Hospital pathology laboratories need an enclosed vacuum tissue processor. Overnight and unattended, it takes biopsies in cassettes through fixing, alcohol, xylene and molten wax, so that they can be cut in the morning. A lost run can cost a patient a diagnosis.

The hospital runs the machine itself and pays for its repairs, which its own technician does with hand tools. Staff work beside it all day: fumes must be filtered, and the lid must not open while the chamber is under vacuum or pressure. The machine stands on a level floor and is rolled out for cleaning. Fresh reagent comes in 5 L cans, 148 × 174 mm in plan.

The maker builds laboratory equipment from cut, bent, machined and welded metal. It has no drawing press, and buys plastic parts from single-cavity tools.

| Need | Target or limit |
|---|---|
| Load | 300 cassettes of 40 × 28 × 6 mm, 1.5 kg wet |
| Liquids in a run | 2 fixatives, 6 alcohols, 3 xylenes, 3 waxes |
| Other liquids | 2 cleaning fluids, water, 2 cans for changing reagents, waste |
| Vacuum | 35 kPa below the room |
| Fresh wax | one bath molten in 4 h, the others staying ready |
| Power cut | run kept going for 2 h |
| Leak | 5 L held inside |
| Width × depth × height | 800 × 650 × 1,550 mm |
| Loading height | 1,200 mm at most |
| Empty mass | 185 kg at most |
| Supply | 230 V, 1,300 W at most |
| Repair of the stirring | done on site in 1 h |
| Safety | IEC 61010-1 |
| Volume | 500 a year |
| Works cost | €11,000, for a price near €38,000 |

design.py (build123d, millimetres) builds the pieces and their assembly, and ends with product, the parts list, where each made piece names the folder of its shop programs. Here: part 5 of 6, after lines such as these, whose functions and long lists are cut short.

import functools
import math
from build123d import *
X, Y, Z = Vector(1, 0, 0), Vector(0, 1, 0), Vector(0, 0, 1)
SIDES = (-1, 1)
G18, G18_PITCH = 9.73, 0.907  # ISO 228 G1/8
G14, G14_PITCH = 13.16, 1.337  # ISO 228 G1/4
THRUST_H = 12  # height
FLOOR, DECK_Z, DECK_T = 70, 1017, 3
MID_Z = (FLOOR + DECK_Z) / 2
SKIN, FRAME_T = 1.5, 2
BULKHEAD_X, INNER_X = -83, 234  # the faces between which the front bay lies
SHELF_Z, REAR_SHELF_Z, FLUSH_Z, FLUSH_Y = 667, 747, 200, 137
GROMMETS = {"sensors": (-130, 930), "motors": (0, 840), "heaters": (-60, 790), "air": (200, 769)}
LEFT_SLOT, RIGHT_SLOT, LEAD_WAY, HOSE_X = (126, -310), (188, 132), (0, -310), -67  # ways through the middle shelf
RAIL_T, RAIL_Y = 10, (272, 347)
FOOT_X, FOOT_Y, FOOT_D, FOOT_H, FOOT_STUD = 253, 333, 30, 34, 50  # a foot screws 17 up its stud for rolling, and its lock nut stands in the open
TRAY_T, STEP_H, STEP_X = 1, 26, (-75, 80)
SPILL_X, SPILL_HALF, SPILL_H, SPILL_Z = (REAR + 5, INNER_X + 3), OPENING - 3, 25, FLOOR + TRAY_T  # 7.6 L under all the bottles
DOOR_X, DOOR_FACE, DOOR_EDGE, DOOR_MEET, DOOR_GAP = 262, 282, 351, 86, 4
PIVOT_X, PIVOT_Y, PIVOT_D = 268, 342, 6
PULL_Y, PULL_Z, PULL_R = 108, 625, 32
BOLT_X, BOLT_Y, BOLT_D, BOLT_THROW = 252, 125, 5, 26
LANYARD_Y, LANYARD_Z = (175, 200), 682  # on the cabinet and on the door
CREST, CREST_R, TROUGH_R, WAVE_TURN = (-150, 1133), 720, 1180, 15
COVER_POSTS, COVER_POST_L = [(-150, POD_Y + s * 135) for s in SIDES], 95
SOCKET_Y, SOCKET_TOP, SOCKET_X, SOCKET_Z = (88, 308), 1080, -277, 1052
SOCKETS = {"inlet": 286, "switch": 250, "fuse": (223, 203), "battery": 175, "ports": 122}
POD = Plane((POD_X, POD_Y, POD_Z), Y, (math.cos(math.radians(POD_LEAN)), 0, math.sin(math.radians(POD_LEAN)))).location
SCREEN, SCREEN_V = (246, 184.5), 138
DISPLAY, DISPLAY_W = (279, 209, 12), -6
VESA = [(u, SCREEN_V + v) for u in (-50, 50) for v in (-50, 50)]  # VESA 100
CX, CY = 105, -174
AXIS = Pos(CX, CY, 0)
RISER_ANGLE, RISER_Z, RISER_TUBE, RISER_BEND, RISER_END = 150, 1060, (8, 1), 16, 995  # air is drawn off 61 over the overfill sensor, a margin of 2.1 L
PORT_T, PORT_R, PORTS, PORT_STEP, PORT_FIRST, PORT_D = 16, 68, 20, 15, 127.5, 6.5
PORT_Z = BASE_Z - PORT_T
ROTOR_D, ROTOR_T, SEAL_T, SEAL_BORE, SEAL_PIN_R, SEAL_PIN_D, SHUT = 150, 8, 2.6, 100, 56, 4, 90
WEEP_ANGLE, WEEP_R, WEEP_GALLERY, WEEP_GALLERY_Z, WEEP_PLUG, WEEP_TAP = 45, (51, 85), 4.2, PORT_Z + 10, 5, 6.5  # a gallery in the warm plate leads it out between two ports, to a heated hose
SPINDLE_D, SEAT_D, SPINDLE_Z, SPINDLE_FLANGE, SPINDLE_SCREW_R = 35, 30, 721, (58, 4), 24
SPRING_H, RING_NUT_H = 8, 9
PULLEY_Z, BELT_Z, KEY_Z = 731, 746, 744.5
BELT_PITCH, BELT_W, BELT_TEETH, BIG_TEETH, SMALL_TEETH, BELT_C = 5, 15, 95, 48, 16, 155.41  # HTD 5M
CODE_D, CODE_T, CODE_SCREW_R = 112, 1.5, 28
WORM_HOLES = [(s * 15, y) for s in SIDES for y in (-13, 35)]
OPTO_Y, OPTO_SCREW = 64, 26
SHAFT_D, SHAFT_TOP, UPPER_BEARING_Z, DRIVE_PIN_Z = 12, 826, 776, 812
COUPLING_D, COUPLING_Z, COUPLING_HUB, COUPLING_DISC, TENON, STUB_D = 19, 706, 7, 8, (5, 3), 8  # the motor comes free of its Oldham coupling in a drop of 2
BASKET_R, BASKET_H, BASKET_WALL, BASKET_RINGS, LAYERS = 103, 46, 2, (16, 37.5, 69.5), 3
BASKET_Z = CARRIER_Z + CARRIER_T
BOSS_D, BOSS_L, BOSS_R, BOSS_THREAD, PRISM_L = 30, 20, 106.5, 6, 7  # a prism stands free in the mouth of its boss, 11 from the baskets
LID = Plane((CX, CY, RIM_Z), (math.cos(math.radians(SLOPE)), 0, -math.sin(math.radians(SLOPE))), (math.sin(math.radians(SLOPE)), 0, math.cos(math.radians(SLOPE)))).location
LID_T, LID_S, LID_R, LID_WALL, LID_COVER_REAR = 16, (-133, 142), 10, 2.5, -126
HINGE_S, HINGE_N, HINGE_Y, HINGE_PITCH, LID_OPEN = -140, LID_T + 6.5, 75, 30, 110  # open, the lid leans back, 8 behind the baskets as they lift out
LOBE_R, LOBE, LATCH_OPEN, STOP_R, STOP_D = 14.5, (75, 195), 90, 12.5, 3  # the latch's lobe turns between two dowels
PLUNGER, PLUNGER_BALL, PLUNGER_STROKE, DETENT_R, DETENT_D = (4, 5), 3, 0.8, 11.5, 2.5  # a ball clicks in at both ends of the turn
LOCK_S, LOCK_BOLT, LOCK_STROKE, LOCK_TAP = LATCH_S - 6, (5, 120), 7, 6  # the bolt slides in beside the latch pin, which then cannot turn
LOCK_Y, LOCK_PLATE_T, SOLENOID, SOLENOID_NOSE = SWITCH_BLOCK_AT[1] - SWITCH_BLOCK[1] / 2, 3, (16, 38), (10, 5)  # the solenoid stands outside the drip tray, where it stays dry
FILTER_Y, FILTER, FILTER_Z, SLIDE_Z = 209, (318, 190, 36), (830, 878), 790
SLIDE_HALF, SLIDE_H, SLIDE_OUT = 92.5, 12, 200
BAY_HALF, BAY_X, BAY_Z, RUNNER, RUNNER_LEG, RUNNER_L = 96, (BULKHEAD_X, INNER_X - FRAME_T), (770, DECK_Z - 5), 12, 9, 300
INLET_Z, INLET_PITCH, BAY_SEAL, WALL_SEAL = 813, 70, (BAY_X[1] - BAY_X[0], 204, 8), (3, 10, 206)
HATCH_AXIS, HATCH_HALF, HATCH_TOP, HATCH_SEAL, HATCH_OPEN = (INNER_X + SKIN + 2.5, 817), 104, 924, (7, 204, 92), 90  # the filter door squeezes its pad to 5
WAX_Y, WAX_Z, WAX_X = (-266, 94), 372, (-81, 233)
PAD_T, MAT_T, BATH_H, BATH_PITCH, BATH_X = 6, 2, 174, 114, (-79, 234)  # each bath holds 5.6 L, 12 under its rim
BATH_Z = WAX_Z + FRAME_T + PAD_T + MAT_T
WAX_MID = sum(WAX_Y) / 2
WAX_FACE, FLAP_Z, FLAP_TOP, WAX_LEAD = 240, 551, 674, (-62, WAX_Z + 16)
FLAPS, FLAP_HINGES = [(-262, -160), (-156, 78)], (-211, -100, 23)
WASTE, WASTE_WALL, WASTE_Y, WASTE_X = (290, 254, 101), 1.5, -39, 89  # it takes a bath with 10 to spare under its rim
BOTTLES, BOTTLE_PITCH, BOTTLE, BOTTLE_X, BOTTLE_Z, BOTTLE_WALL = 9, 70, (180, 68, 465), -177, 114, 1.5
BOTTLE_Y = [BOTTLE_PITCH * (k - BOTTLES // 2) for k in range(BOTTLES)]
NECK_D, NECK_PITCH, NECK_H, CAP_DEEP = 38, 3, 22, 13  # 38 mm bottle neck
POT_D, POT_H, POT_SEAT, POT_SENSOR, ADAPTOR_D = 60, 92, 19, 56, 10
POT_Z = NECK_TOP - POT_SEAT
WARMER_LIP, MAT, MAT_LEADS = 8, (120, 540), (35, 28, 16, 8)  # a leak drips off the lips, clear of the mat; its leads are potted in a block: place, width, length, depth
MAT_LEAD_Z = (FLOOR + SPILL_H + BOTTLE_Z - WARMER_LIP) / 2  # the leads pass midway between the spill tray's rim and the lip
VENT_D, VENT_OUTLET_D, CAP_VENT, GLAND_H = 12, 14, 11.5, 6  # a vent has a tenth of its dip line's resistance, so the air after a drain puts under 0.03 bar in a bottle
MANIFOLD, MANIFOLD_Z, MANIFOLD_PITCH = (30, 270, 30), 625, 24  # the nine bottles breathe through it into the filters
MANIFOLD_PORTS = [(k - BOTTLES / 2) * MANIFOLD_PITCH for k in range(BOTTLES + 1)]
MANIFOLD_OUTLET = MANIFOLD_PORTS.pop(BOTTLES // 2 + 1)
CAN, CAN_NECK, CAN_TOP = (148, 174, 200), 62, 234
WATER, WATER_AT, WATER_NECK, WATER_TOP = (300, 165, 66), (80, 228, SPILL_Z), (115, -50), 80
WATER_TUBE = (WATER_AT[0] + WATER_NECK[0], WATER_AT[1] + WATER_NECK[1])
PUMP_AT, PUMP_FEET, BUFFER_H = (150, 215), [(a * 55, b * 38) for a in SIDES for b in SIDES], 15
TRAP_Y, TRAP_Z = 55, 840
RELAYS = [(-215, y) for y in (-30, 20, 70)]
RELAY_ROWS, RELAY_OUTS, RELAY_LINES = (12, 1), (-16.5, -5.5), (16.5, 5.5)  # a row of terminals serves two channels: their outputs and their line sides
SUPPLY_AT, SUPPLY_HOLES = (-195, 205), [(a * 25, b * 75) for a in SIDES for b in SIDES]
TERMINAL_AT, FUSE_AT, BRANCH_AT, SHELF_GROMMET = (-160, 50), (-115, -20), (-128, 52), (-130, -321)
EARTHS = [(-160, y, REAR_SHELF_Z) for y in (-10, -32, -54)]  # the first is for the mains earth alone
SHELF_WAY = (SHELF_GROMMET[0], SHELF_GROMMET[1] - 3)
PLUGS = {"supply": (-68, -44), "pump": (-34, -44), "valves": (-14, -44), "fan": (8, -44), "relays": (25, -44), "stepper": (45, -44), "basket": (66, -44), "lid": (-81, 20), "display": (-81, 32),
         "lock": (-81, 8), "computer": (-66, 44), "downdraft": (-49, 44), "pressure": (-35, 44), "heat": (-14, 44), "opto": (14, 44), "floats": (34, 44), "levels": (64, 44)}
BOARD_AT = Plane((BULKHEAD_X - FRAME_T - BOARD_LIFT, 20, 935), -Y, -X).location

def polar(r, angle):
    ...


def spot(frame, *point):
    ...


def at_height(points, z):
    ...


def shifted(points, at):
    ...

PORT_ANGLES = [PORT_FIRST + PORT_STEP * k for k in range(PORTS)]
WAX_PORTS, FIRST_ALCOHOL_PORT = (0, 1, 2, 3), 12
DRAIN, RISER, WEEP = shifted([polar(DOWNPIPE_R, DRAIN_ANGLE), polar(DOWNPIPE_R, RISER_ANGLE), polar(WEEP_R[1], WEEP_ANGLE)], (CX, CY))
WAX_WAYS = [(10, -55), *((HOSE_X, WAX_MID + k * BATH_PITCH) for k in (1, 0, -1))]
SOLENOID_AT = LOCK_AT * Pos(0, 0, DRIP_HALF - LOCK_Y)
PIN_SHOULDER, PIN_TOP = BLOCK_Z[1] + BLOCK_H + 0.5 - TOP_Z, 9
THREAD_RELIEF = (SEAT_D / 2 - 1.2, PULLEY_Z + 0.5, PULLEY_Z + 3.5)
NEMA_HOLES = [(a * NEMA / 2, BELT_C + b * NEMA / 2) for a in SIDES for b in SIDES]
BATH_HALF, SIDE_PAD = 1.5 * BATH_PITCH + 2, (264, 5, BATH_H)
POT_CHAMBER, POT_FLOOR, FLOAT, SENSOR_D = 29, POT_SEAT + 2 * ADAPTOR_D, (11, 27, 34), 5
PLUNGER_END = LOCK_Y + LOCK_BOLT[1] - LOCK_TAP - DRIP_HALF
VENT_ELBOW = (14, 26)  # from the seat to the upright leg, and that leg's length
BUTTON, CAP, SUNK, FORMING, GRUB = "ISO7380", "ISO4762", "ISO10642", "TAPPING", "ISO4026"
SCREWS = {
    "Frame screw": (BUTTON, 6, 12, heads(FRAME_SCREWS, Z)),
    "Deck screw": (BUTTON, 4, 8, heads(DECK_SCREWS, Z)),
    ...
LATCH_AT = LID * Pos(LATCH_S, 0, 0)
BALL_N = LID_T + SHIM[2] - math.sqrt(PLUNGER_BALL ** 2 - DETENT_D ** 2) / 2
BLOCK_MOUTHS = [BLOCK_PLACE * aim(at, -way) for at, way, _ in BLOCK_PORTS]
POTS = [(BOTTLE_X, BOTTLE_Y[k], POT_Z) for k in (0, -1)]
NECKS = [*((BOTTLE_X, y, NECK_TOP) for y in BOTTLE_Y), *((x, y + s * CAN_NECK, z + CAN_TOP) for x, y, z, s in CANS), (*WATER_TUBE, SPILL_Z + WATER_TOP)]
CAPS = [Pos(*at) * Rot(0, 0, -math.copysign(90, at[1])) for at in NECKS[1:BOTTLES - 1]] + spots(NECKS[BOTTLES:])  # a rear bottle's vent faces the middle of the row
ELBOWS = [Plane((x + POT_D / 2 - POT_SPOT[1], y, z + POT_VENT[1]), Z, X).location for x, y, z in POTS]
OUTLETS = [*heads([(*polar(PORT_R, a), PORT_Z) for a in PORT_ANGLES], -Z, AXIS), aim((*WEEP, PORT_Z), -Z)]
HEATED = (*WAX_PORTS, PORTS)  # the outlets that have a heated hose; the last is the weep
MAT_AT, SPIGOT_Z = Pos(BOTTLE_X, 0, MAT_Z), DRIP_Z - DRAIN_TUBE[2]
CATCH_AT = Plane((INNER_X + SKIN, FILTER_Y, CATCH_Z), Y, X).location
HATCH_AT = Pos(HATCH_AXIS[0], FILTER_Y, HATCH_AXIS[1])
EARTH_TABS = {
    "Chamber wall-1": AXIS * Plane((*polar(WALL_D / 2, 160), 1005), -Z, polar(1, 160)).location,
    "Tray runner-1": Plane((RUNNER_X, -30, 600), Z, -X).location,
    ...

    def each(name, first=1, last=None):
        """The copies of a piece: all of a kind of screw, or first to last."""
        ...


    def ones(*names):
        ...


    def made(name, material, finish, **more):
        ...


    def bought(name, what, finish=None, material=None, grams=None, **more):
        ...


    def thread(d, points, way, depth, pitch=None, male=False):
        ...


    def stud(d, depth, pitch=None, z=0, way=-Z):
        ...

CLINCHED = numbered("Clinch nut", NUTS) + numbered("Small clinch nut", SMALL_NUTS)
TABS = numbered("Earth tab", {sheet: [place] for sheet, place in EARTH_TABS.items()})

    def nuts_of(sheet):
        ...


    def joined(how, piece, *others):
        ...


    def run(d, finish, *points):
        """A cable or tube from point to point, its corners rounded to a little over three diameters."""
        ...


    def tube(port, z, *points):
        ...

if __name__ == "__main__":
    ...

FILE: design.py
    def rear_line(bottle, z=724):
        """Out round the next port, straight back over the wax hoses and through the bulkhead, and along the row to its bottle."""
        port = FIRST_ALCOHOL_PORT - bottle
        (x, y, _), swing = OUTLETS[port].position, PORT_STEP * (4 - bottle)
        lane = BOTTLE_Y[0] + 10 * bottle if swing > 0 else y
        corners = [(x - (y - lane) / math.tan(math.radians(swing)), lane, z)] if swing > 0 else []
        corners += [(BOTTLE_X + 5 + 9 * bottle, lane, z)] if bottle else []
        return tube(port, z, *corners, *dip(bottle, z, BOTTLE_Z))

    def bight(down, up, low, high):
        """The spare length of a front bottle's line: the bottle comes right out of the cabinet before its cap is lifted."""
        return (*down, low), (*up, low), (*up, high)

    def vent(start, y):
        """An arch from a bottle down into the manifold."""
        return run(VENT_D, "clear", start, (start.X, start.Y, 682), (MANIFOLD_X, y, 682), (MANIFOLD_X, y, MANIFOLD_Z + 4))

    def cuff(port, z=PORT_Z - 18):
        """Where the lead comes into a heated hose."""
        r, angle = (PORT_R, PORT_ANGLES[port]) if port < PORTS else (WEEP_R[1], WEEP_ANGLE)
        return [spot(AXIS, *polar(r + out, angle), z) for out in (36, 8.5)]

    def relay(k, y, z, row=0):
        x, y = RELAYS[k][0] + RELAY_ROWS[row], RELAYS[k][1] + y
        return (x, y, RELAY_Z), (x, y, z)

    def link(k, *ends):
        """A bridge between two line terminals of a relay, each given by its row and channel."""
        return run(CORE, POLES[0], *(relay(k, RELAY_LINES[channel], RELAY_Z + CORE / 2, row)[1] for row, channel in ends))

    def bath_lead(k, row, channel):
        """From an output of the wax relay to the mat's zone under one bath; the three lie together in a trefoil."""
        a, b = polar(2.3, 45 + 120 * k)
        x, y, low = LEAD_WAY[0] - 2 + a, LEAD_WAY[1] - 1 + b, WAX_LEAD[1] - 2 + b
        return mains(*relay(1, RELAY_OUTS[channel], 800 + 6 * k, row), *crossing("heaters", a - 3.6, b - 3.6, -130, a - 55), (a - 55, y, 770 + b), (x, y, 770 + b), (x, y, 600),
                     (WAX_LEAD[0] + a, b - 300, 470), (WAX_LEAD[0] + a, b - 300, low), (WAX_LEAD[0] + a, WAX_MID - BATH_HALF - 1, low), d=4)

    def terminal(at, x, y, z):
        return (at[0] + x, at[1] + y, TERMINAL_Z), (at[0] + x, at[1] + y, z)

    def supply(k, z):
        return (SUPPLY_AT[0] + 9.5 * k, SUPPLY_AT[1] - 99, z), (SUPPLY_AT[0] + 9.5 * k, SUPPLY_AT[1] - 99, REAR_SHELF_Z + 19)

    def dip(neck, z, floor):
        """The end of a tube: down to the bottom of its bottle, or into the cap of a float pot."""
        return (*NECKS[neck][:2], z), (*NECKS[neck][:2], POT_Z + POT_H if neck in (0, BOTTLES - 1) else floor + 12)

    def plug(name, out=36):
        return spot(BOARD_AT, *PLUGS[name], 8), spot(BOARD_AT, *PLUGS[name], out)

    def crossing(name, dy, dz, behind, ahead):
        y, z = GROMMETS[name]
        return (behind, y + dy, z + dz), (ahead, y + dy, z + dz)

    def wire(name, *points, d=4, out=36):
        return run(d, "grey rubber", *plug(name, out), *points)

    def mains(*points, d=6, finish="black rubber"):
        return run(d, finish, *points)

    def earth(screw, *points):
        x, y, z = EARTHS[screw]
        return run(CORE, GREEN, (x, y, z + 3), *points)

    def tab(sheet, out=26):
        return spot(EARTH_TABS[sheet], out, 0, 2.9), spot(EARTH_TABS[sheet], 12, 0, 2.9)

    def lanyard(s, door):
        """A steel cable, 250 long, that hangs in a loop behind the shut door."""
        (y0, y1), x = (s * y for y in LANYARD_Y), DOOR_X - 8
        cable = run(1.5, BRIGHT, (INNER_X + 4, y0, LANYARD_Z), (x, y0, LANYARD_Z), (x, y0, 578), (x, y1, 578), (x, y1, LANYARD_Z - 9), (DOOR_X - 3, y1, LANYARD_Z - 4))
        return {**cable, "through": [[door if k > 4 else body, *rest] for k, (body, *rest) in enumerate(cable["through"])]}

    N, DOWNHILL, W = Plane(LID).z_dir, Plane(LID).x_dir, Plane(POD).z_dir
    WHITE, PANEL, GREY, BLUE = "#dedbd3", "#c9c7bd paint", "#7d7f85", "#5a9fd6"
    STEEL, STAINLESS, WETTED, BRIGHT = "steel DC01", "stainless steel 304", "stainless steel 316", "stainless steel"
    CORE, POLES, GREEN = 3.1, ("brown plastic", "blue plastic"), "#7fb52a plastic"  # a single core of 1.5 mm2
    DOOR_OPEN, FLAP_OPEN, BOARD_X, TERMINAL_Z, RELAY_Z = 101, 178, BOARD_AT.position.X - 36, REAR_SHELF_Z + 18, REAR_SHELF_Z + 26
    LOCK = "sealed pull solenoid 16 x 38, nose M10 x 1, stroke 7, 24 V 4 W continuous, with 0.5 N spring that pushes the plunger out and end-of-stroke switch"
    BOTH_DOORS = {"right door": DOOR_OPEN, "left door": DOOR_OPEN}
    FIRST_ALCOHOL = PORT_ANGLES[FIRST_ALCOHOL_PORT] - SHUT - 360
    AIR_WAY, HEATER_LEADS = Vector(*polar(1, RISER_ANGLE)), shifted([polar(111, 166)], (CX, CY))[0]
    MANIFOLD_X, MAT_END = BULKHEAD_X - FRAME_T - MANIFOLD[0] / 2, spot(MAT_AT, MAT_LEADS[0], -MAT[1] / 2, -MAT_LEADS[3] / 2)

    product = {
        "name": "Enclosed vacuum tissue processor",
        "yearly": 500,
        "pieces": {
            **made("Plinth", STAINLESS, "brushed stainless steel"),
            **made("Castor rail", "mild steel S235", "zinc steel", threads=thread(12, [(FOOT_X, FOOT_Y, -RAIL_T / 2)], Z, RAIL_T) + thread(5, [(PIVOT_X, PIVOT_Y, -RAIL_T / 2)], Z, RAIL_T)),
            **made("Foot", "stainless steel 303", BRIGHT, threads=thread(12, [(0, 0, 1)], Z, FOOT_H - 1)),
            **made("Lower pivot pin", "stainless steel 303", BRIGHT, threads=stud(5, 7.5, z=-2)),
            **made("Upper pivot pin", "stainless steel 303", BRIGHT, threads=stud(8, PIN_TOP - PIN_SHOULDER, 1, PIN_TOP)),
            **made("Deck", "mild steel S235", "zinc steel", threads=thread(8, [(PIVOT_X, s * PIVOT_Y, DECK_Z) for s in SIDES], Z, DECK_T, 1)),
            **{k: v for name in ("Frame side", "End cheek", "Bulkhead", "Middle shelf", "Rear shelf", "Flush shelf", "Flush step", "Top rail", "Filter wall", "Filter runner", "Side panel", "Rear panel",
                                 "Front panel", "Wax case", "Downdraft box", "Filter stop", "Battery strap") for k, v in made(name, STEEL, PANEL).items()},
            **{k: v for name in ("Left door pan", "Right door pan") for k, v in made(name, STEEL, "#8f8f8c paint").items()},
            **{k: v for name in ("Screen bracket", "Socket panel", "Bottle rack") for k, v in made(name, STEEL, "zinc steel").items()},
            **{k: v for name in ("Spill tray", "Spill tray end", "Bottle step", "Pull-out shelf", "Filter door", "Wax front", "Wax trough", "Wax partition", "Tray runner", "Selector plate", "Motor plate", "Code disc",
                                 "Glass ring") for k, v in made(name, STAINLESS, BRIGHT).items()},
            **{k: v for name in ("Wax flap", "Waste flap") for k, v in made(name, "stainless steel 430", BRIGHT).items()},
            **{k: v for name in ("Chamber wall", "Chamber base", "Chamber flange", "Chamber wedge", "Wall boss", "Port plate", "Rotor", "Basket shaft", "Carrier hub",
                                 "Carrier disc", "Carrier post", "Carrier handle", "Basket cover", "Strainer", "Switch block", "Drip tray", "Drip tray end", "Lock plate", "Drain spigot",
                                 "Air riser") for k, v in made(name, WETTED, BRIGHT).items()},
            **{k: v for name in ("Pillar", "Latch spindle", "Latch pin", "Lock bolt") for k, v in made(name, "stainless steel 303", BRIGHT).items()},
            **{k: v for name in ("Lid frame", "Hinge bar", "Valve block") for k, v in made(name, "aluminium 6061-T6", "anodised aluminium").items()},
            # The mouldings that xylene may drip on wear a solvent-proof two-pack polyurethane; the handle, which wet gloves rub, is of a polymer that bears it
            **{k: v for name in ("Top cover", "Left upper fascia", "Right upper fascia", "Lid cover", "Downdraft cover") for k, v in made(name, "ABS V0", f"{WHITE} paint").items()},
            **{k: v for name in ("Left lower fascia", "Right lower fascia") for k, v in made(name, "ABS V0", f"{GREY} paint").items()},
            **made("Trim strip", "ABS V0", "#434a6e paint"),
            **made("Finger pull", "ABS", f"{BLUE} paint"),
            **made("Lid handle", "PA6-GF30", f"{BLUE} plastic"),
            **made("Access cover", "ABS V0", f"{WHITE} plastic"),
            **{k: v for name in ("Bezel", "Pod back") for k, v in made(name, "PC-ABS V0", f"{WHITE} plastic").items()},
            **{k: v for name in ("Floor pad", "Side pad", "Chamber jacket", "Bay seal", "Wall seal", "Shelf seal", "Downdraft seal")
               for k, v in made(name, "foam", "dark grey foam").items()},  # silicone sponge
            **made("Filter door seal", "foam", "dark grey foam"),  # soft skinned polyurethane of 3 kPa: about 25 N at the catch
            **made("Spindle", WETTED, BRIGHT, threads=stud(SEAT_D, THREAD_RELIEF[1] - SPINDLE_Z, 1.5, SPINDLE_Z, Z)),
            **made("Door block", "acetal (POM)", "white plastic"),
            **made("Basket", "acetal (POM)", "white plastic"),
            **made("Port seal", "PTFE", "white plastic"),
            **made("Port cushion", "rubber FKM", "black rubber"),
            **made("Glass gasket", "foam", "black rubber"),  # closed-cell FKM sponge
            **made("Waste tray", "PP", "white plastic"),
            **{k: v for name in ("Warmer plate", "Heater clamp") for k, v in made(name, "aluminium 5052-H32", "aluminium").items()},
            **made("Hidden bottle", "HDPE", "#ecebe4 plastic", threads=stud(NECK_D, POT_SEAT, NECK_PITCH, BOTTLE[2] + NECK_H)),
            **made("Float pot", "acetal (POM)", "white plastic", threads=stud(NECK_D, 12, NECK_PITCH, POT_H) + thread(NECK_D, [(0, 0, 0)], Z, CAP_DEEP, NECK_PITCH)),
            **made("Control board", "FR4", "green"),
            **{k: v for name, (kind, d, length, _) in SCREWS.items() for k, v in bought(name, f"{kind} {'M' * (kind != FORMING)}{d}x{length}", BRIGHT, STAINLESS).items()},
            **bought("Castor fork", "twin-wheel swivel castor 50 mm, 100 kg, M10 stem", "zinc steel", "steel", 190, threads=stud(10, RAIL_T, way=Z)),
            **bought("Castor wheel", "twin-wheel swivel castor 50 mm, 100 kg, M10 stem", "dark grey plastic", "polyurethane", 40),
            **bought("Door latch", "flush two-point door latch with rods", "#6f7176 plastic", "zinc", 190),
            **bought("Upper bolt", "flush two-point door latch with rods", "zinc steel", "steel", 57),
            **bought("Lower bolt", "flush two-point door latch with rods", "zinc steel", "steel", 82),
            **bought("Door magnet", "pot magnet 13 x 25, 10 N, M3 stud", "zinc steel", "steel", 24, threads=stud(3, 5)),
            **bought("Flap magnet", "MAGNET 10x3"),
            **bought("Latch stop", "ISO2338 3x10", BRIGHT, WETTED),
            **bought("Plunger body", "smooth ball plunger 4 x 5, ball 3, stainless, 3 to 7 N", BRIGHT, STAINLESS, 0.25),
            **bought("Plunger ball", "smooth ball plunger 4 x 5, ball 3, stainless, 3 to 7 N", BRIGHT, "stainless steel 420", 0.11),
            **bought("Display", "touch display 12.1 inch, 24 V 9 W, VESA 100", "#2d4f8f plastic", "aluminium", 950, threads=thread(4, [(u, v - SCREEN_V, -DISPLAY[2]) for u, v in VESA], Z, 6)),
            **bought("Computer", "single-board computer 3.5 inch, 24 V 8 W", "green", "FR4", 220),
            **bought("Computer standoff", "STANDOFF M3x8"),
            **bought("Cover spacer", "hex spacer M4, 95 long, male and female", "zinc steel", "steel", 40, threads=stud(4, 6) + thread(4, [(0, 0, COVER_POST_L)], -Z, 10)),
            **bought("Pivot nut", "ISO4035 M8x1"),
            **bought("Foot nut", "ISO4035 M12"),
            **bought("Fan nut", "ISO10511 M4"),
            **bought("Heater nut", "ISO10511 M4"),
            **bought("Heater stud", "STUD M4x12"),
            **bought("Clinch nut", "CLINCH M4"),
            **bought("Small clinch nut", "CLINCH M3"),
            **bought("Shelf stop", "STUD M4x10"),
            **bought("Lanyard eye", "eye for M4 of a stainless lanyard 1.5 x 250, 1.2 kN", BRIGHT, STAINLESS, 0.4),
            **bought("Board standoff", "STANDOFF M3x12"),
            **bought("Level sensor", "optical level sensor with glass prism, M12 x 1, 5 V", BRIGHT, WETTED, 32, threads=stud(12, BOSS_THREAD, 1)),
            **bought("Air fitting", "compression union for 8 mm tube, stainless", BRIGHT, WETTED, 28),
            **bought("Port fitting", "push-in fitting G1/8, 8 mm tube, with hexagon socket, stainless, FKM seal", BRIGHT, WETTED, 16, threads=stud(G18, 6, G18_PITCH)),
            **bought("Dip tube adaptor", "barbed bulkhead adaptor M10 x 1 for tube of 6 mm bore", "white plastic", "PP", 2, threads=stud(ADAPTOR_D, 2 * ADAPTOR_D - 0.5, 1)),
            **bought("Block fitting", "push-in fitting G1/8, 8 mm tube, 10 bar", "nickel", "brass", 16, threads=stud(G18, 6, G18_PITCH)),
            # The heaters are those of the 230 V build; the 100 to 120 V build takes the same ones wound for its voltage. The mats are silicone on glass cloth
            **bought("Valve heater", "self-adhesive heater band 230 V 100 W with thermistor, thermostat and thermal fuse", "#b5482a rubber", "glass cloth", 20, flexible=True),
            **bought("Hose heater", "end cuff of an insulated PTFE hose 8 x 1, 12 outside, with self-limiting heating tape 230 V 15 W, thermistor, thermostat and thermal fuse", "black rubber", "silicone", 4),
            **bought("Drain heater", "end cuff of an insulated PTFE hose of 12 bore, 18 outside, with self-limiting heating tape 230 V 15 W, thermostat and thermal fuse", "black rubber", "silicone", 6),
            **bought("Chamber heater", "self-adhesive heater mat 230 V 350 W with thermistor, thermostat and thermal fuse", "#b5482a rubber", "glass cloth", 190, flexible=True),
            **bought("Wax heater", "self-adhesive heater mat 230 V 450 W in three equal zones, each with its own leads, thermistor, thermostat and thermal fuse", "#b5482a rubber", "glass cloth", 260),
            **bought("Bottle heater", "heater mat 230 V 100 W sealed in PTFE, with potted leads, thermistor, thermostat and thermal fuse", "#8a7a5c plastic", "glass cloth", 170),
            **bought("Static seal", "ORING 160x3", "black rubber", "rubber FKM"),
            **bought("Lid seal", "hollow O-ring 225 x 4, 0.4 N/mm at 20%", "black rubber", "rubber FKM", 10),
            **bought("Window seal", "ORING 189.5x2", "black rubber", "rubber FKM"),
            **bought("Hub seal", "ORING 35x1.5", "black rubber", "rubber FKM"),
            **bought("Rotor seal", "rotary shaft seal 35 x 47 x 7, FKM", "black rubber", "rubber FKM", 9),
            **bought("Shaft seal", "rotary shaft seal 12 x 28 x 7, FKM with two opposed PTFE lips for pressure and vacuum", "black rubber", "rubber FKM", 7),
            **bought("Spindle bush", "PTFE-lined wrapped bush 35 x 39 x 10", "bronze", "bronze", 18),
            **bought("Seal dowel", "ISO2338 4x8", BRIGHT, WETTED),
            **bought("Drive pin", "ISO2338 3x24", BRIGHT, WETTED),
            **bought("Latch shim", "shim ring DIN 988 12 x 18 x 0.5, brass", "brass", "brass", 0.6),  # chosen to suit, it sets the squeeze of the lid seal
            **bought("Thrust washer", "thrust ball bearing 51107, 35 x 52 x 12", "ground steel", "bearing steel 100Cr6", 31.1),
            **bought("Thrust balls", "thrust ball bearing 51107, 35 x 52 x 12", "bright steel", "bearing steel 100Cr6 balls in a pressed steel cage", 21),
            **bought("Thrust race", "thrust ball bearing 51107, 35 x 52 x 12", "ground steel", "bearing steel 100Cr6", 31.9),
            **bought("Wave spring", "nested wave spring 36 x 52, free length 13, 1400 N at 8", BRIGHT, "stainless spring steel 301", 42),
            **bought("Key", "parallel key DIN 6885 A 8 x 7 x 18", "steel", "steel C45", 7),
            **bought("Ring nut", "self-locking slotted nut KMK6, M30 x 1.5", "steel", "steel", 55, threads=thread(SEAT_D, [(0, 0, 0)], Z, RING_NUT_H, 1.5)),
            **bought("Large pulley", "timing pulley HTD 5M, 48 teeth, 15 mm belt, bore 30 with 8 mm keyway", "aluminium", "aluminium", 220, threads=thread(3, [(0, s * CODE_SCREW_R, PULLEY_Z) for s in SIDES], Z, 8)),
            **bought("Small pulley", "timing pulley HTD 5M, 16 teeth, 15 mm belt, bore 12", "aluminium", "aluminium", 28, threads=thread(4, [(0, 6, 14.5)], Y, 5)),
            **bought("Belt", "timing belt round-tooth 5 mm, 15 wide, endless, 475 long, 95 teeth", "black rubber", "rubber", 24, flexible=True),
            **bought("Selector motor", "stepper motor NEMA 23, 24 V 2 A, with planetary gearbox 10:1, 6 N m", "black paint", "steel", 1450, threads=thread(5, [(x, y - BELT_C, 0) for x, y in NEMA_HOLES], Z, 9)),
            **bought("Selector motor shaft", "stepper motor NEMA 23, 24 V 2 A, with planetary gearbox 10:1, 6 N m", "steel", "steel", 60),
            **bought("Basket motor", "worm gear motor 24 V 30 rpm, 1.8 N m, 58 x 40, shaft 8 mm, with pulse sensor", "zinc alloy", "zinc alloy", 400, threads=thread(4, at_height(WORM_HOLES, 0), -Z, 6)),
            **bought("Basket motor shaft", "worm gear motor 24 V 30 rpm, 1.8 N m, 58 x 40, shaft 8 mm, with pulse sensor", "steel", "steel", 18),
            **bought("Coupling hub", "hub of an Oldham coupling 19 x 22, bore 8, 2.3 N m", "aluminium", "aluminium", 4.5, threads=thread(4, [(0, -STUB_D / 2, COUPLING_HUB / 2)], -Y, (COUPLING_D - STUB_D) / 2)),
            **bought("Coupling disc", "disc of an Oldham coupling 19 x 22, 2.3 N m", "black plastic", "acetal (POM)", 2.4),
            **bought("Position sensor", "slotted optical switch, two channels, 5 V", "black plastic", "PC", 12, threads=thread(3, [(s * OPTO_SCREW, 0, 0) for s in SIDES], Z, 6)),
            **bought("Upper bearing inner", "BEARING 6001", BRIGHT, "stainless steel 420"),
            **bought("Upper bearing outer", "BEARING 6001", BRIGHT, "stainless steel 420"),
            **bought("Lower bearing inner", "BEARING 6801", BRIGHT, "stainless steel 420"),
            **bought("Lower bearing outer", "BEARING 6801", BRIGHT, "stainless steel 420"),
            **bought("Circlip", "shaft circlip DIN 471 12 x 1, groove 11.5 x 1.1", BRIGHT, "stainless spring steel 301", 0.496),
            **bought("Window", "toughened glass disc 190 x 8", "clear", "glass", 570),
            **bought("Lid switch", "inductive switch, smooth barrel 4 x 25, range 2.5, 24 V, NPN, sealed stainless case", BRIGHT, STAINLESS, 3),  # sure of the stainless pin's end to 0.9
            **bought("Lock solenoid", LOCK, "nickel", "steel", 42, threads=stud(*SOLENOID_NOSE, 1)),
            **bought("Lock plunger", LOCK, BRIGHT, "stainless steel 430", 9, threads=stud(3, LOCK_TAP, z=PLUNGER_END, way=Z)),
            **bought("Hinge fixed leaf", "torque hinge 50 x 50, 2.5 N m, stop at 110 degrees", "#b9babc paint", "zinc", 75),
            **bought("Hinge moving leaf", "torque hinge 50 x 50, 2.5 N m, stop at 110 degrees", "#b9babc paint", "zinc", 48),
            **bought("Downdraft fan", "axial fan 60 x 60 x 25, 24 V 2 W", "black plastic", "PBT", 55),
            **bought("Main fan", "axial fan 92 x 92 x 25, 24 V 3 W, with tacho output", "black plastic", "PBT", 85),
            **bought("Downdraft filter", "permanganate filter cassette 247 x 74 x 30 with foam edges", "#e6e0da card", "card", 380),
            **bought("Charcoal filter", "charcoal filter cassette 318 x 190 x 36", "#e6e0da card", "card", 1000),
            **bought("Formaldehyde filter", "permanganate filter cassette 318 x 190 x 36", "#e6e0da card", "card", 1400),
            **bought("Catch stud", "friction turn button 54 mm, M3 stud", "nickel", "brass", 5, threads=stud(3, 5)),
            **bought("Catch wing", "friction turn button 54 mm, M3 stud", "light grey plastic", "PA6", 6),
            **bought("Flap hinge leaf", "weld-on piano hinge 34 x 1, 100 long, stainless", BRIGHT, STAINLESS, 22),
            **bought("Flap hinge wing", "weld-on piano hinge 34 x 1, 100 long, stainless", BRIGHT, STAINLESS, 16),
            **bought("Filter hinge leaf", "weld-on reverse piano hinge 25 x 1, 200 long, stainless", BRIGHT, STAINLESS, 34),
            **bought("Filter hinge wing", "weld-on reverse piano hinge 25 x 1, 200 long, stainless", BRIGHT, STAINLESS, 25),
            **bought("Float", "ring float 27 x 34 with magnet, trimmed to the liquid's density", "amber glass", "glass", 14),
            **bought("Float sensor", "Hall position sensor M5 x 0.5, 5 V", "nickel", "brass", 5, threads=stud(SENSOR_D, 2 * SENSOR_D, 0.5)),
            **bought("Supply bottle", "reagent jerrycan 5 L, 38 mm neck", "#ecebe4 plastic", "HDPE", 230, threads=thread(NECK_D, [(0, CAN_NECK, CAN_TOP)], -Z, 12, NECK_PITCH, True)),
            **bought("Water bottle", "flat water canister 3 L, 38 mm neck", "#ecebe4 plastic", "HDPE", 230, threads=thread(NECK_D, [(*WATER_NECK, WATER_TOP)], -Z, 12, NECK_PITCH, True)),
            **bought("Tube cap", "screw cap 38 mm with a gland for an 8 mm dip tube and a push-in vent for 12 mm tube", "#2f5fa8 plastic", "PP", 8, threads=thread(NECK_D, [(0, 0, 0)], -Z, CAP_DEEP - 1, NECK_PITCH)),
            **bought("Pot cap", "sealed screw cap 38 mm with a gland for 8 mm tube", "#2f5fa8 plastic", "PP", 11, threads=thread(NECK_D, [(0, 0, 0)], -Z, CAP_DEEP - 1, NECK_PITCH)),
            **bought("Vent fitting", "push-in swivel elbow G1/4, 12 mm tube, PP, FKM seal", "white plastic", "PP", 8, threads=stud(G14, 6.5, G14_PITCH)),
            **bought("Vent manifold", "push-in manifold, nine ports for 12 mm tube and one for 14 mm, FKM seals", "white plastic", "PP", 170),
            **bought("Pump", "diaphragm air pump 24 V 35 W, 15 L/min, PTFE head", "aluminium", "aluminium", 1300),
            **bought("Pump mount", "rubber buffer B 15 x 15, M4", "black rubber", "rubber NR", 8, threads=stud(4, 6) + thread(4, [(0, 0, BUFFER_H)], -Z, 6.5)),
            **bought("Air valve", "cartridge solenoid valve 2/2, normally closed, M16 x 1, 24 V 4 W, FKM", "black plastic", "brass", 130, threads=stud(16, 8, 1)),
            **bought("Vent valve", "cartridge solenoid valve 2/2, normally open, M16 x 1, 24 V 4 W, FKM", "black plastic", "brass", 130, threads=stud(16, 8, 1)),
            **bought("Pressure sensor", "pressure sensor G1/8, 0 to 2 bar absolute, 5 V", BRIGHT, STAINLESS, 45, threads=stud(G18, 6, G18_PITCH)),
            **bought("Relief valve", "relief valve G1/8, 0.35 bar", "brass", "brass", 22, threads=stud(G18, 6, G18_PITCH)),
            **bought("Vacuum breaker", "vacuum relief valve G1/8, opens at 0.4 bar under the room's pressure", "brass", "brass", 22, threads=stud(G18, 6, G18_PITCH)),
            **bought("Trap", "liquid trap with 100 ml bowl, for 8 mm tube", "aluminium", "aluminium", 260, threads=thread(4, [(0, s * 14, 0) for s in SIDES], X, 9)),
            **bought("Battery", "sealed lead battery 12 V 12 Ah", "dark grey plastic", "ABS", 3600),
            **bought("Power supply", "enclosed power supply 100-240 V to 24 V 200 W with battery charger and deep-discharge cut-off, 215 x 115 x 30", "aluminium", "aluminium", 750, threads=thread(4, at_height(SUPPLY_HOLES, 0), Z, 5)),
            **bought("Relay", "dual solid state relay 2 x 25 A 240 V, DC inputs", "black plastic", "PBT", 95),
            **bought("Wax relay", "quad solid state relay 4 x 20 A 240 V, DC inputs", "black plastic", "PBT", 100),
            **bought("Terminal block", "mains terminal block, four ways, 20 A 250 V", "black plastic", "PA6", 35),
            **bought("Branch fuses", "fused terminal block, four two-pole ways, with fuses T 6.3 A 250 V", "black plastic", "PA6", 45),
            **bought("Battery fuse", "surface-mount holder with blade fuse 10 A 32 V", "black plastic", "PA6", 20),
            **bought("Earth tag", "ring terminal M4 with toothed washer", "tin", "copper", 0.4),
            **bought("Earth tab", "weld-on blade terminal 6.3 x 0.8", BRIGHT, STAINLESS, 0.8),
            **bought("Grommet", "open snap-in nylon grommet 30 x 27, 2 mm panel", "black plastic", "PA6", 1.5, flexible=True),
            **bought("Tube grommet", "open snap-in nylon grommet 16 x 13, 2 mm panel", "black plastic", "PA6", 0.7, flexible=True),
            **bought("Deck grommet", "open snap-in nylon grommet 12 x 9, 3 mm panel", "black plastic", "PA6", 0.6, flexible=True),
            **bought("Mains inlet", "snap-in mains inlet IEC C20, 16 A 250 V", "black plastic", "PA6", 22),
            **bought("Mains switch", "snap-in two-pole rocker switch 16 A 250 V", "black plastic", "PA6", 14),
            **bought("Fuse holder", "snap-in fuse holder with fuse T 15 A 250 V", "black plastic", "PA6", 8),
            **bought("Battery switch", "snap-in round rocker switch, hole 20, on-off, 10 A", "black plastic", "PA6", 7),
            **bought("Data ports", "snap-in socket module: network, USB and remote alarm", "dark grey plastic", "PA6", 25),
        },
        "bodies": {
            "frame": ["Plinth-1"],
            "selector": ones("Spindle", "Rotor", "Port seal", "Port cushion", "Hub seal", "Rotor screw", "Thrust race", "Wave spring", "Key", "Large pulley", "Ring nut", "Code disc", "Disc screw", "Upper bearing outer",
                             "Lower bearing outer") + each("Shaft seal", 1, 2) + each("Seal dowel", 1, 4),
            "thrust cage": ["Thrust balls-1"],
            "selector motor": ones("Selector motor shaft", "Small pulley", "Pulley set screw"),
            "baskets": ones("Basket shaft", "Basket motor shaft", "Shaft set screw", "Upper bearing inner", "Lower bearing inner", "Circlip", "Drive pin", "Carrier hub", "Carrier disc", "Carrier handle",
                            "Basket cover", "Coupling disc") + each("Coupling hub", 1, 2) + each("Carrier post", 1, 4) + each("Basket", 1, 6),
            "lid": ones("Lid frame", "Lid seal", "Window", "Window seal", "Glass ring", "Glass screw", "Lid cover", "Lid cover screw", "Plunger body", "Lid screw", "Latch shim")
            + each("Latch stop", 1, 2) + each("Glass gasket", 1, 2) + each("Hinge moving leaf", 1, 2),
            "latch": ones("Latch spindle", "Latch pin", "Lid handle", "Handle screw") + ["Circlip-2"], "latch ball": ["Plunger ball-1"], "lock": ones("Lock bolt", "Lock plunger"),
            "left door": ones("Left door pan", "Left upper fascia", "Left lower fascia", "Left fascia screw", "Left block screw") + each("Door block", 1, 2)
            + ["Lanyard eye-3", "Door eye screw-1", *nuts_of("Left door pan-1")],
            "right door": ones("Right door pan", "Right upper fascia", "Right lower fascia", "Right fascia screw", "Right block screw", "Door latch", "Latch screw") + each("Door block", 3, 4)
            + ["Lanyard eye-4", "Door eye screw-2", *nuts_of("Right door pan-1")],
            "upper bolt": ["Upper bolt-1"], "lower bolt": ["Lower bolt-1"],
            "wax flap": ["Wax flap-1", "Flap hinge wing-1"], "waste flap": ["Waste flap-1", *each("Flap hinge wing", 2, 3)],
            "waste tray": ["Waste tray-1"], "filter catch": ["Catch wing-1"], "upper filter": ["Formaldehyde filter-1"], "lower filter": ["Charcoal filter-1"], "shelf": ones("Pull-out shelf", "Shelf stop"),
            "filter door": ones("Filter door", "Filter door seal", "Filter hinge wing"),
            "downdraft cover": ones("Downdraft cover", "Finger pull"), "first float": ["Float-1"], "last float": ["Float-2"],
        },
        "joins": [
            # Spot welds, and TIG tacks where an edge meets a face
            *(join for side in each("Frame side", 1, 2) for join in joined("weld", side, *ones("Bulkhead", "Middle shelf", "Rear shelf", "Top rail"))),
            *([f"End cheek-{k}", f"Frame side-{k}", "weld"] for k in (1, 2)),
            *joined("weld", "Flush shelf-1", "Frame side-2", "Flush step-1"), *joined("weld", "Spill tray-1", "Plinth-1", "Bottle step-1"),
            *joined("weld", "Bulkhead-1", "Middle shelf-1", "Rear shelf-1", *each("Filter wall", 1, 2)), *joined("weld", "Top rail-1", *each("Filter wall", 1, 2)),
            *joined("weld", "Filter wall-1", *each("Filter runner", 1, 4)), *joined("weld", "Filter wall-2", *each("Filter runner", 5, 8)),
            ["Filter hinge leaf-1", "Front panel-1", "weld"], ["Filter hinge wing-1", "Filter door-1", "weld"],
            *joined("weld", "Wax front-1", *each("Flap hinge leaf", 1, 3)), *joined("weld", "Wax flap-1", "Flap hinge wing-1"), *joined("weld", "Waste flap-1", *each("Flap hinge wing", 2, 3)),
            *joined("weld", "Tray runner-1", "Wax partition-2", "Wax partition-3", "Wax partition-4"), *joined("weld", "Downdraft box-1", *each("Filter stop", 1, 2)),
            *([tab_, sheet, "weld"] for sheet, tab_, _ in TABS),
            # Tight TIG seams; the carrier's posts are welded from below
            *joined("weld", "Chamber wall-1", "Chamber base-1", "Chamber flange-1", "Air riser-1", *each("Wall boss", 1, 4)), *joined("weld", "Chamber flange-1", *each("Chamber wedge", 1, 2), "Switch block-1"),
            *joined("weld", "Drip tray-1", *ones("Chamber wall", "Drain spigot", "Air riser", "Drip tray end", "Lock plate"), *each("Chamber wedge", 1, 2)), ["Carrier handle-1", "Carrier hub-1", "weld"],
            *joined("weld", "Carrier disc-1", "Carrier hub-1", *each("Carrier post", 1, 4)), *joined("weld", "Wax trough-1", *each("Wax partition", 1, 4)),
            *joined("weld", "Spill tray-1", *each("Spill tray end", 1, 2)),
            *joined("press", "Spindle-1", *ones("Upper bearing outer", "Lower bearing outer"), *each("Shaft seal", 1, 2)), *joined("press", "Port plate-1", "Spindle bush-1", "Rotor seal-1"),
            *joined("press", "Basket shaft-1", *ones("Upper bearing inner", "Lower bearing inner", "Drive pin")), *joined("press", "Rotor-1", *each("Seal dowel", 1, 4)),
            *joined("press", "Lid frame-1", "Plunger body-1", *each("Latch stop", 1, 2)), *([f"Hose heater-{k}", f"Port fitting-{port + 1}", "press"] for k, port in enumerate(HEATED, 1)),
            ["Drain heater-1", "Drain spigot-1", "press"], ["Air fitting-1", "Air riser-1", "crimp"], *joined("press", "Warmer plate-1", *each("Heater stud", 1, 6)),
            ["Latch pin-1", "Latch spindle-1", "press"], *joined("press", "Bulkhead-1", *each("Board standoff", 1, 6)),
            *joined("press", "Screen bracket-1", *each("Computer standoff", 1, 4)), *([nut, sheet, "press"] for sheet, nut, _ in CLINCHED), ["Shelf stop-1", "Pull-out shelf-1", "press"],
            ["Lid seal-1", "Lid frame-1", "snap"], ["Window seal-1", "Window-1", "press"],  # one is pushed through the mouth of its dovetail, the other stretched on
            *joined("snap", "Bulkhead-1", *each("Grommet", 1, 4)), ["Grommet-5", "Rear shelf-1", "snap"], *joined("snap", "Middle shelf-1", "Grommet-6", *each("Tube grommet", 1, 7)),
            ["Tube grommet-8", "Wax case-1", "snap"], *joined("snap", "Deck-1", *each("Deck grommet", 1, 2)),
            *joined("snap", "Socket panel-1", *ones("Mains inlet", "Mains switch", "Battery switch", "Data ports"), *each("Fuse holder", 1, 2)), ["Circlip-1", "Basket shaft-1", "snap"],
            ["Circlip-2", "Latch spindle-1", "snap"],
            *joined("glue", "Chamber heater-1", "Chamber wall-1", "Chamber jacket-1"), *joined("glue", "Wax heater-1", "Wax trough-1", "Floor pad-1"),
            *joined("glue", "Wax case-1", "Floor pad-1", *each("Side pad", 1, 2)), *joined("glue", "Front panel-1", *each("Flap magnet", 1, 2)),
            ["Valve heater-1", "Port plate-1", "glue"], ["Bay seal-1", "Deck-1", "glue"], *([f"Wall seal-{k}", f"Filter wall-{k}", "glue"] for k in (1, 2)),
            ["Shelf seal-1", "Rear shelf-1", "glue"], ["Filter door seal-1", "Filter door-1", "glue"], ["Downdraft seal-1", "Downdraft box-1", "glue"],
            ["Finger pull-1", "Downdraft cover-1", "glue"],
            *joined("rests", "Spill tray-1", "Supply bottle-1", "Supply bottle-3", "Water bottle-1"), *joined("rests", "Bottle step-1", "Supply bottle-2", "Supply bottle-4"),
            ["Supply bottle-5", "Flush shelf-1", "rests"], ["Supply bottle-6", "Flush step-1", "rests"], ["Downdraft filter-1", "Downdraft box-1", "rests"],
            ["Strainer-1", "Chamber base-1", "rests"], ["Carrier hub-1", "Basket shaft-1", "rests"], ["Coupling disc-1", "Coupling hub-1", "rests"],
            *joined("rests", "Carrier disc-1", "Basket-1", "Basket-2"), *([f"Basket-{k + 2}", f"Basket-{k}", "rests"] for k in range(1, 5)),
            *(["Basket cover-1", basket, "rests"] for basket in each("Basket", 5, 6)),
        ],
        "joints": [
            {"name": "baskets", "type": "hinge", "on": "frame", "moves": "baskets", "at": [CX, CY, UPPER_BEARING_Z], "axis": [0, 0, 1]},
            # The selector passes other ports only with the chamber drained and vented; with liquid in it, it parks half a step beside the port that it drew from. Its seal takes about 8 N m.
            {"name": "selector", "type": "hinge", "on": "frame", "moves": "selector", "at": [CX, CY, PORT_Z + 5], "axis": [0, 0, 1]},
            {"name": "thrust cage", "type": "hinge", "on": "frame", "moves": "thrust cage", "at": [CX, CY, PORT_Z - THRUST_H / 2], "axis": [0, 0, 1]},
            {"name": "selector motor", "type": "hinge", "on": "frame", "moves": "selector motor", "at": [CX, CY + BELT_C, PORT_Z + 10], "axis": [0, 0, 1]},
            {"name": "lid", "type": "hinge", "on": "frame", "moves": "lid", "at": spot(LID, HINGE_S, 0, HINGE_N), "axis": [0, -1, 0], "range": [0, LID_OPEN], "after": {"latch": LATCH_OPEN},
             "holds_by": ["Hinge fixed leaf-1", "Hinge moving leaf-1"]},
            # The lid seal presses the latch pin up against the flange, on its parallel middle; friction there and the ball hold the latch
            {"name": "latch", "type": "hinge", "on": "lid", "moves": "latch", "at": spot(LATCH_AT, 0, 0, LID_T / 2), "axis": N, "range": [0, LATCH_OPEN], "holds_by": ["Latch pin-1", "Chamber flange-1"]},
            {"name": "latch ball", "type": "slide", "on": "lid", "moves": "latch ball", "at": spot(LATCH_AT, -DETENT_R, 0, BALL_N), "axis": -N, "range": [0, PLUNGER_STROKE]},
            {"name": "lock", "type": "slide", "on": "frame", "moves": "lock", "at": spot(SOLENOID_AT, 0, 0, 20), "axis": [0, -1, 0], "range": [0, LOCK_STROKE]},
            # Magnets hold doors and flaps shut, and they swing free when open; the lanyards take a door's swing two degrees before its stop
            {"name": "left door", "type": "hinge", "on": "frame", "moves": "left door", "at": [PIVOT_X, -PIVOT_Y, MID_Z], "axis": [0, 0, -1], "range": [0, DOOR_OPEN], "holds_by": "hand"},
            {"name": "right door", "type": "hinge", "on": "frame", "moves": "right door", "at": [PIVOT_X, PIVOT_Y, MID_Z], "axis": [0, 0, 1], "range": [0, DOOR_OPEN], "holds_by": "hand"},
            *({"name": f"{name} bolt", "type": "slide", "on": "right door", "moves": f"{name} bolt", "at": [BOLT_X, BOLT_Y, PULL_Z + s * 40], "axis": [0, 0, s], "range": [0, BOLT_THROW],
               "holds_by": ["Door latch-1", f"{name.title()} bolt-1"]} for name, s in (("upper", 1), ("lower", -1))),
            *({"name": name, "type": "hinge", "on": "frame", "moves": name, "at": [WAX_FACE + 2.5, sum(span) / 2, FLAP_Z], "axis": [0, 1, 0], "range": [0, FLAP_OPEN],
               "after": {"left door": DOOR_OPEN}, "holds_by": "hand"} for name, span in zip(("wax flap", "waste flap"), FLAPS)),
            {"name": "waste tray", "type": "slide", "on": "frame", "moves": "waste tray", "at": [WASTE_X, WASTE_Y, BATH_Z + BATH_H], "axis": [1, 0, 0], "range": [0, 130], "comes_out": True,
             "after": {**BOTH_DOORS, "wax flap": FLAP_OPEN, "waste flap": FLAP_OPEN}},
            {"name": "filter catch", "type": "hinge", "on": "frame", "moves": "filter catch", "at": spot(CATCH_AT, 0, 0, 10), "axis": [1, 0, 0], "holds_by": ["Catch stud-1", "Catch wing-1"]},
            *({"name": name, "type": "slide", "on": "frame", "moves": name, "at": [INNER_X - 100, FILTER_Y, z], "axis": [1, 0, 0], "range": [0, 200], "comes_out": True,
               "after": {**BOTH_DOORS, "filter catch": 90, "filter door": HATCH_OPEN}} for name, z in zip(("lower filter", "upper filter"), FILTER_Z)),
            {"name": "filter door", "type": "hinge", "on": "frame", "moves": "filter door", "at": HATCH_AT.position, "axis": [0, 1, 0], "range": [0, HATCH_OPEN],
             "after": {**BOTH_DOORS, "filter catch": 90}, "holds_by": "hand"},
            {"name": "shelf", "type": "slide", "on": "frame", "moves": "shelf", "at": [INNER_X - 100, FILTER_Y, SLIDE_Z], "axis": [1, 0, 0], "range": [0, SLIDE_OUT], "after": BOTH_DOORS},
            {"name": "downdraft cover", "type": "slide", "on": "frame", "moves": "downdraft cover", "at": [CREST[0], CY, CREST[1]], "axis": [0, 0, 1], "range": [0, 60], "loose": True},
            *({"name": name, "type": "slide", "on": "frame", "moves": name, "at": [x, y, z + POT_FLOOR + FLOAT[2] / 2], "axis": [0, 0, 1], "range": [0, POT_H - POT_FLOOR - FLOAT[2]],
               "holds_by": "load"} for name, (x, y, z) in zip(("first float", "last float"), POTS)),
        ],
        "followers": [{"joint": "latch ball", "between": ["Plunger ball-1", "Latch spindle-1"], "toward": -1}],
        "stops": [
            {"joint": "shelf", "at": 0, "between": ["Pull-out shelf-1", "Bulkhead-1"]}, {"joint": "shelf", "at": SLIDE_OUT, "between": ["Shelf stop-1", "Front panel-1"]},
            {"joint": "filter door", "at": 0, "between": ["Filter door seal-1", "Front panel-1"]}, {"joint": "filter door", "at": HATCH_OPEN, "between": ["Filter door-1", "Filter hinge leaf-1"]},
            *({"joint": "latch", "at": at, "between": ["Latch spindle-1", f"Latch stop-{k}"]} for k, at in ((1, 0), (2, LATCH_OPEN))),
            *({"joint": "lock", "at": at, "between": ["Lock plunger-1", "Lock solenoid-1"]} for at in (0, LOCK_STROKE)),
            {"joint": "lid", "at": 0, "between": ["Lid frame-1", "Chamber flange-1"]}, {"joint": "lid", "at": LID_OPEN, "between": ["Hinge moving leaf-1", "Hinge fixed leaf-1"]},
            *({"joint": f"{name} door", "at": at, "between": between} for k, name in ((1, "left"), (2, "right"))
              for at, between in ((0, [f"{name.title()} door pan-1", f"Door magnet-{k}"]), (DOOR_OPEN, [f"{name.title()} lower fascia-1", f"Side panel-{k}"]))),
            *({"joint": name, "at": at, "between": [f"{name.capitalize()}-1", other]} for k, name in ((1, "wax flap"), (2, "waste flap")) for at, other in ((0, f"Flap magnet-{k}"), (FLAP_OPEN, "Wax front-1"))),
        ],

        "couples": [{"follows": "selector motor", "drive": "selector", "between": ["Small pulley-1", "Large pulley-1"], "belt": "Belt-1"}],
        "drives": [
            {"joint": "baskets", "by": ["Basket motor-1", "Basket motor shaft-1"], "rated": 1.8, "peak": 3.6, "speed": 144},
            {"joint": "selector", "by": ["Selector motor-1", "Selector motor shaft-1"], "rated": 9, "peak": 10, "speed": 30},  # the belt sets the limit
            {"joint": "lock", "by": ["Lock solenoid-1", "Lock plunger-1"], "rated": 1, "peak": 2, "speed": 70},
        ],
        "tools": [{"on": "Carrier disc-1", "at": [CX, CY, BASKET_Z + 1.5 * BASKET_H], "payload_kg": 1.5}],
        # Mains, 1300 W at most, 5.7 A at 230 V; the wiring also bears the 13 A of the 100 V build. In single cores of 1.5 mm2: inlet, two-pole switch, a fuse in each pole, terminal block, branch fuses.
        #   From each branch fuse, in two-core cable of 0.75 mm2: the 24 V supply (240 W), two dual relays and a quad one. Each heater has a relay channel and a thermistor of its own:
        #   chamber (350 W) and valve (100 W); each of the three wax baths (150 W) and the wax, weep and drain hoses (90 W); bottles (100 W).
        #   At each relay the line sides are bridged, and the neutrals of the feed and the heaters are crimped together; the crimps are not drawn
        #   Valve and hoses are brought to 62 C ahead of a wax step, and kept there until the flush is over; the bottle heater rests meanwhile.
        # Earth: from the inlet straight to its own screw in the welded frame; from two more screws to the supply, chamber, wax baths, wax case, wax front with its flaps, warmer, spill tray and plinth, and the front, rear and socket panels.
        # Two 12 V batteries in series reach the supply's battery terminals through a 10 A fuse and an isolating switch; the heaters are off while they carry the load.
        # 24 V, 8 A, from the supply through a 10 A fuse on the control board: stepper 1.4 A (driver module), basket motor 0.6 A, limited to 2 A (H-bridge), pump 1.5 A (MOSFET),
        #   four valves and the lid lock 0.17 A each, the downdraft fan and seven relay inputs (a small MOSFET each), and, unswitched, the main fan, the lid switch, the computer and the display (0.4 A each).
        # 5 V, 0.5 A, from the board's converter: controller, four level sensors, position sensor, pulse sensor, pressure sensor, two float sensors, seven thermistors, the main fan's tacho, the lock's switch.
        # There is no stop button, and neither motor has a brake. Pump and baskets run only while the lid switch sees the latch shut and the lock's switch sees the bolt home.
        #   The lock lets go once they have stopped and the pressure sensor reads within 0.005 bar of the room. With mains and batteries both gone, the two vent valves fall open and the spring keeps the bolt home.
        # Air: the main fan draws the cabinet's fumes through the filter walls' inlets and both filters; the clean air cools the electronics and leaves by the deck's window and the pod's vents.
        #   If its tacho stops, so do the pump and the bottle heater.
        # The ties that hold the looms to the walls, and the foam that closes the rear shelf's grommet round them, are not drawn
        "cables": [
            # Reagent tubes to the rear, PTFE 8 x 1, and the bottles' vents
            *(rear_line(k) for k in range(BOTTLES)),
            *(run(8, "white plastic", (x, y, z + POT_SEAT - 20), (x, y, BOTTLE_Z + 12)) for x, y, z in POTS),
            *(vent(spot(cap, CAP_VENT, 0, 1), y) for cap, y in zip(CAPS, MANIFOLD_PORTS[1:-1])),
            *(vent(spot(elbow, 11, 0, VENT_ELBOW[0]), MANIFOLD_PORTS[k]) for elbow, k in zip(ELBOWS, (0, -1))),
            run(VENT_OUTLET_D, "clear", *((MANIFOLD_X, MANIFOLD_OUTLET, z) for z in (MANIFOLD_Z + 4, 728)), (-13, MANIFOLD_OUTLET, 728), (-13, 40, INLET_Z), (-13, FILTER_Y - BAY_HALF + 20, INLET_Z)),
            # Heated wax hoses: the waste, then the three baths
            *(tube(port, 706, (*way, 706), (*way, BATH_Z + 10 if port else SHELF_Z - 7)) for port, way in zip(WAX_PORTS, WAX_WAYS)),
            # Lines of the front bottles, convoluted FEP of 8 that bends to a radius of 15
            tube(14, 698, (172, LEFT_SLOT[1], 698), *bight((172, LEFT_SLOT[1]), (222, -328), 420, 540), *dip(9, 540, SPILL_Z)),
            tube(13, 698, (80, LEFT_SLOT[1], 698), *bight((80, LEFT_SLOT[1]), (28, -328), 420, 540), (55, -280, 540), (55, -280, WAX_Z - 7), *dip(10, WAX_Z - 7, SPILL_Z + STEP_H)),
            tube(15, 724, (227, -160, 724), (227, -40, 724), (212, RIGHT_SLOT[1], 724), *bight((212, RIGHT_SLOT[1]), (212, 186), 470, 560), (158, 128, 560), (158, 128, 350), *dip(11, 350, SPILL_Z)),
            tube(16, 724, (218, -135, 724), (218, -50, 724), (200, RIGHT_SLOT[1], 724), (200, RIGHT_SLOT[1], 620), *bight((110, 112), (56, 118), 430, 520), (2, 118, 520), (2, 118, WAX_Z - 7), *dip(12, WAX_Z - 7, SPILL_Z + STEP_H)),
            tube(17, 724, (190, -121, 724), (188, RIGHT_SLOT[1], 724), (188, RIGHT_SLOT[1], 600), *bight((140, 116), (88, 116), 110, 290), (WATER_TUBE[0], 116, 290), (WATER_TUBE[0], 116, FLUSH_Z - 17),
                 *dip(15, FLUSH_Z - 17, SPILL_Z)),
            tube(18, 714, (151.5, -103, 714), (176, RIGHT_SLOT[1], 714), (176, RIGHT_SLOT[1], 625), *bight((110, 170), (60, 200), 510, 610), *dip(14, 610, FLUSH_Z + STEP_H)),
            tube(19, 726, (160, -80, 726), (164, RIGHT_SLOT[1], 726), *bight((164, RIGHT_SLOT[1]), (164, 200), 490, 610), *dip(13, 610, FLUSH_Z)),
            # The drip tray and the valve's weep drain straight down through heated hoses, into the waste tray
            run(18, "black rubber", (*DRAIN, SPIGOT_Z - 6), (*DRAIN, SHELF_Z - 7)),
            tube(PORTS, SHELF_Z - 7),
            # Air: chamber to trap to valve block, the block's vent to the filter inlet, and both sides of the pump
            run(8, "clear", (*RISER, RISER_END - 5), (*RISER, 948), (BULKHEAD_X + 22, TRAP_Y, 905), (BULKHEAD_X + 22, TRAP_Y, TRAP_Z + 18)),
            run(8, "clear", (BULKHEAD_X + 47, TRAP_Y, TRAP_Z), (5, TRAP_Y, TRAP_Z), (5, TRAP_Y, 770), spot(BLOCK_MOUTHS[2], 0, 0, 85), spot(BLOCK_MOUTHS[2], 0, 0, 6)),
            run(8, "clear", spot(BLOCK_MOUTHS[3], 0, 0, 6), spot(BLOCK_MOUTHS[3], 0, 0, 60), (40, 70, 750), (40, 70, INLET_Z), (40, FILTER_Y - BAY_HALF + 20, INLET_Z)),
            *(run(8, "clear", spot(mouth, 0, 0, 6), spot(mouth, 0, 0, 30), (PUMP_AT[0] - 67, mouth.position.Y, SHELF_Z + BUFFER_H + 12), (PUMP_AT[0] - 46, mouth.position.Y, SHELF_Z + BUFFER_H + 12))
              for mouth in BLOCK_MOUTHS[:2]),
            # Mains
            *(mains((SOCKET_X + 28, SOCKETS["inlet"] - 6, SOCKET_Z + h), (-228, SOCKETS["inlet"] - 6, SOCKET_Z + h), (-228, SOCKETS["switch"] + 5, SOCKET_Z + h), (SOCKET_X + 28, SOCKETS["switch"] + 5, SOCKET_Z + h),
                    d=CORE, finish=colour) for h, colour in zip((-6, 6), POLES)),
            *(mains((SOCKET_X + 28, SOCKETS["switch"] - 4, SOCKET_Z + h), (-225, SOCKETS["switch"] - 4, SOCKET_Z + h), (-225, y, SOCKET_Z + h / 3), (SOCKET_X + 34, y, SOCKET_Z + h / 3), d=CORE, finish=colour)
              for y, h, colour in zip(SOCKETS["fuse"], (6, 12), POLES)),
            *(mains((SOCKET_X + 34, y, SOCKET_Z - 3), (-215, y, SOCKET_Z - 3), (-215, y, 900), *terminal(TERMINAL_AT, -6, h, 830)[::-1], d=CORE, finish=colour) for y, h, colour in zip(SOCKETS["fuse"], (18, -6), POLES)),
            *(mains(*terminal(TERMINAL_AT, 6, h, 780), *terminal(BRANCH_AT, -6, h, 780)[::-1], d=CORE, finish=colour) for h, colour in zip((18, -6), POLES)),
            mains(*terminal(BRANCH_AT, 6, 18, 800), *supply(3, 800)),
            *(mains(*terminal(BRANCH_AT, 6, 12 * k - 18, 802 + 7 * k), *relay(k, RELAY_LINES[0], 802 + 7 * k)[::-1]) for k in range(3)),
            link(2, (0, 0), (0, 1)), link(1, (0, 0), (0, 1)), link(1, (0, 0), (1, 0)), link(1, (1, 0), (1, 1)),
            mains(*relay(2, RELAY_OUTS[0], 815), *crossing("heaters", 3.6, 3.6, -125, -40), (-45, -160, 850), (*HEATER_LEADS, 850)),
            mains(*relay(2, RELAY_OUTS[1], 824), *crossing("heaters", 3.6, -3.6, -125, -35), (-35, -150, PORT_Z + 8), spot(AXIS, *polar(97, 166), PORT_Z + 8)),
            bath_lead(0, 0, 0), bath_lead(1, 1, 0), bath_lead(2, 1, 1),
            mains(*relay(1, RELAY_OUTS[1], 818), *crossing("heaters", -3.6, 3.6, -130, -48), *cuff(WAX_PORTS[0])),
            *(mains(*cuff(port, PORT_Z - 10)[::-1], *cuff(port + 1), d=4) for port in WAX_PORTS[:-1]),
            mains(*cuff(WAX_PORTS[-1], PORT_Z - 10)[::-1], *(spot(AXIS, *polar(PORT_R + 50, a), PORT_Z - 14) for a in (200, 240, 280, 320, 360)), *cuff(PORTS), d=4),
            mains(*cuff(PORTS, PORT_Z - 10)[::-1], (DRAIN[0] - 28, DRAIN[1] + 8, 800), (DRAIN[0] - 28, DRAIN[1] + 8, SPIGOT_Z), (DRAIN[0] - 10.5, DRAIN[1], SPIGOT_Z), d=4),
            # The bottle heater's leads pass under the lip and climb to the mat, so that no drip follows them
            mains(*relay(0, RELAY_OUTS[0], 875), (SHELF_WAY[0] - 6, SHELF_WAY[1], 875), (SHELF_WAY[0] - 6, SHELF_WAY[1], 710), (SHELF_WAY[0] - 6, -334, 650), (SHELF_WAY[0] - 6, -334, MAT_LEAD_Z),
                  (MAT_END.X - 4, -300, MAT_LEAD_Z), MAT_END + Vector(-5, -14, 0), MAT_END - X * 5),
            # Earth
            earth(0, (*EARTHS[0][:2], 830), (-190, 265, 900), (-190, 265, SOCKET_Z), (-215, SOCKETS["inlet"] + 6, SOCKET_Z), (SOCKET_X + 28, SOCKETS["inlet"] + 6, SOCKET_Z)),
            earth(1, (*EARTHS[1][:2], 828), *supply(1, 828)),
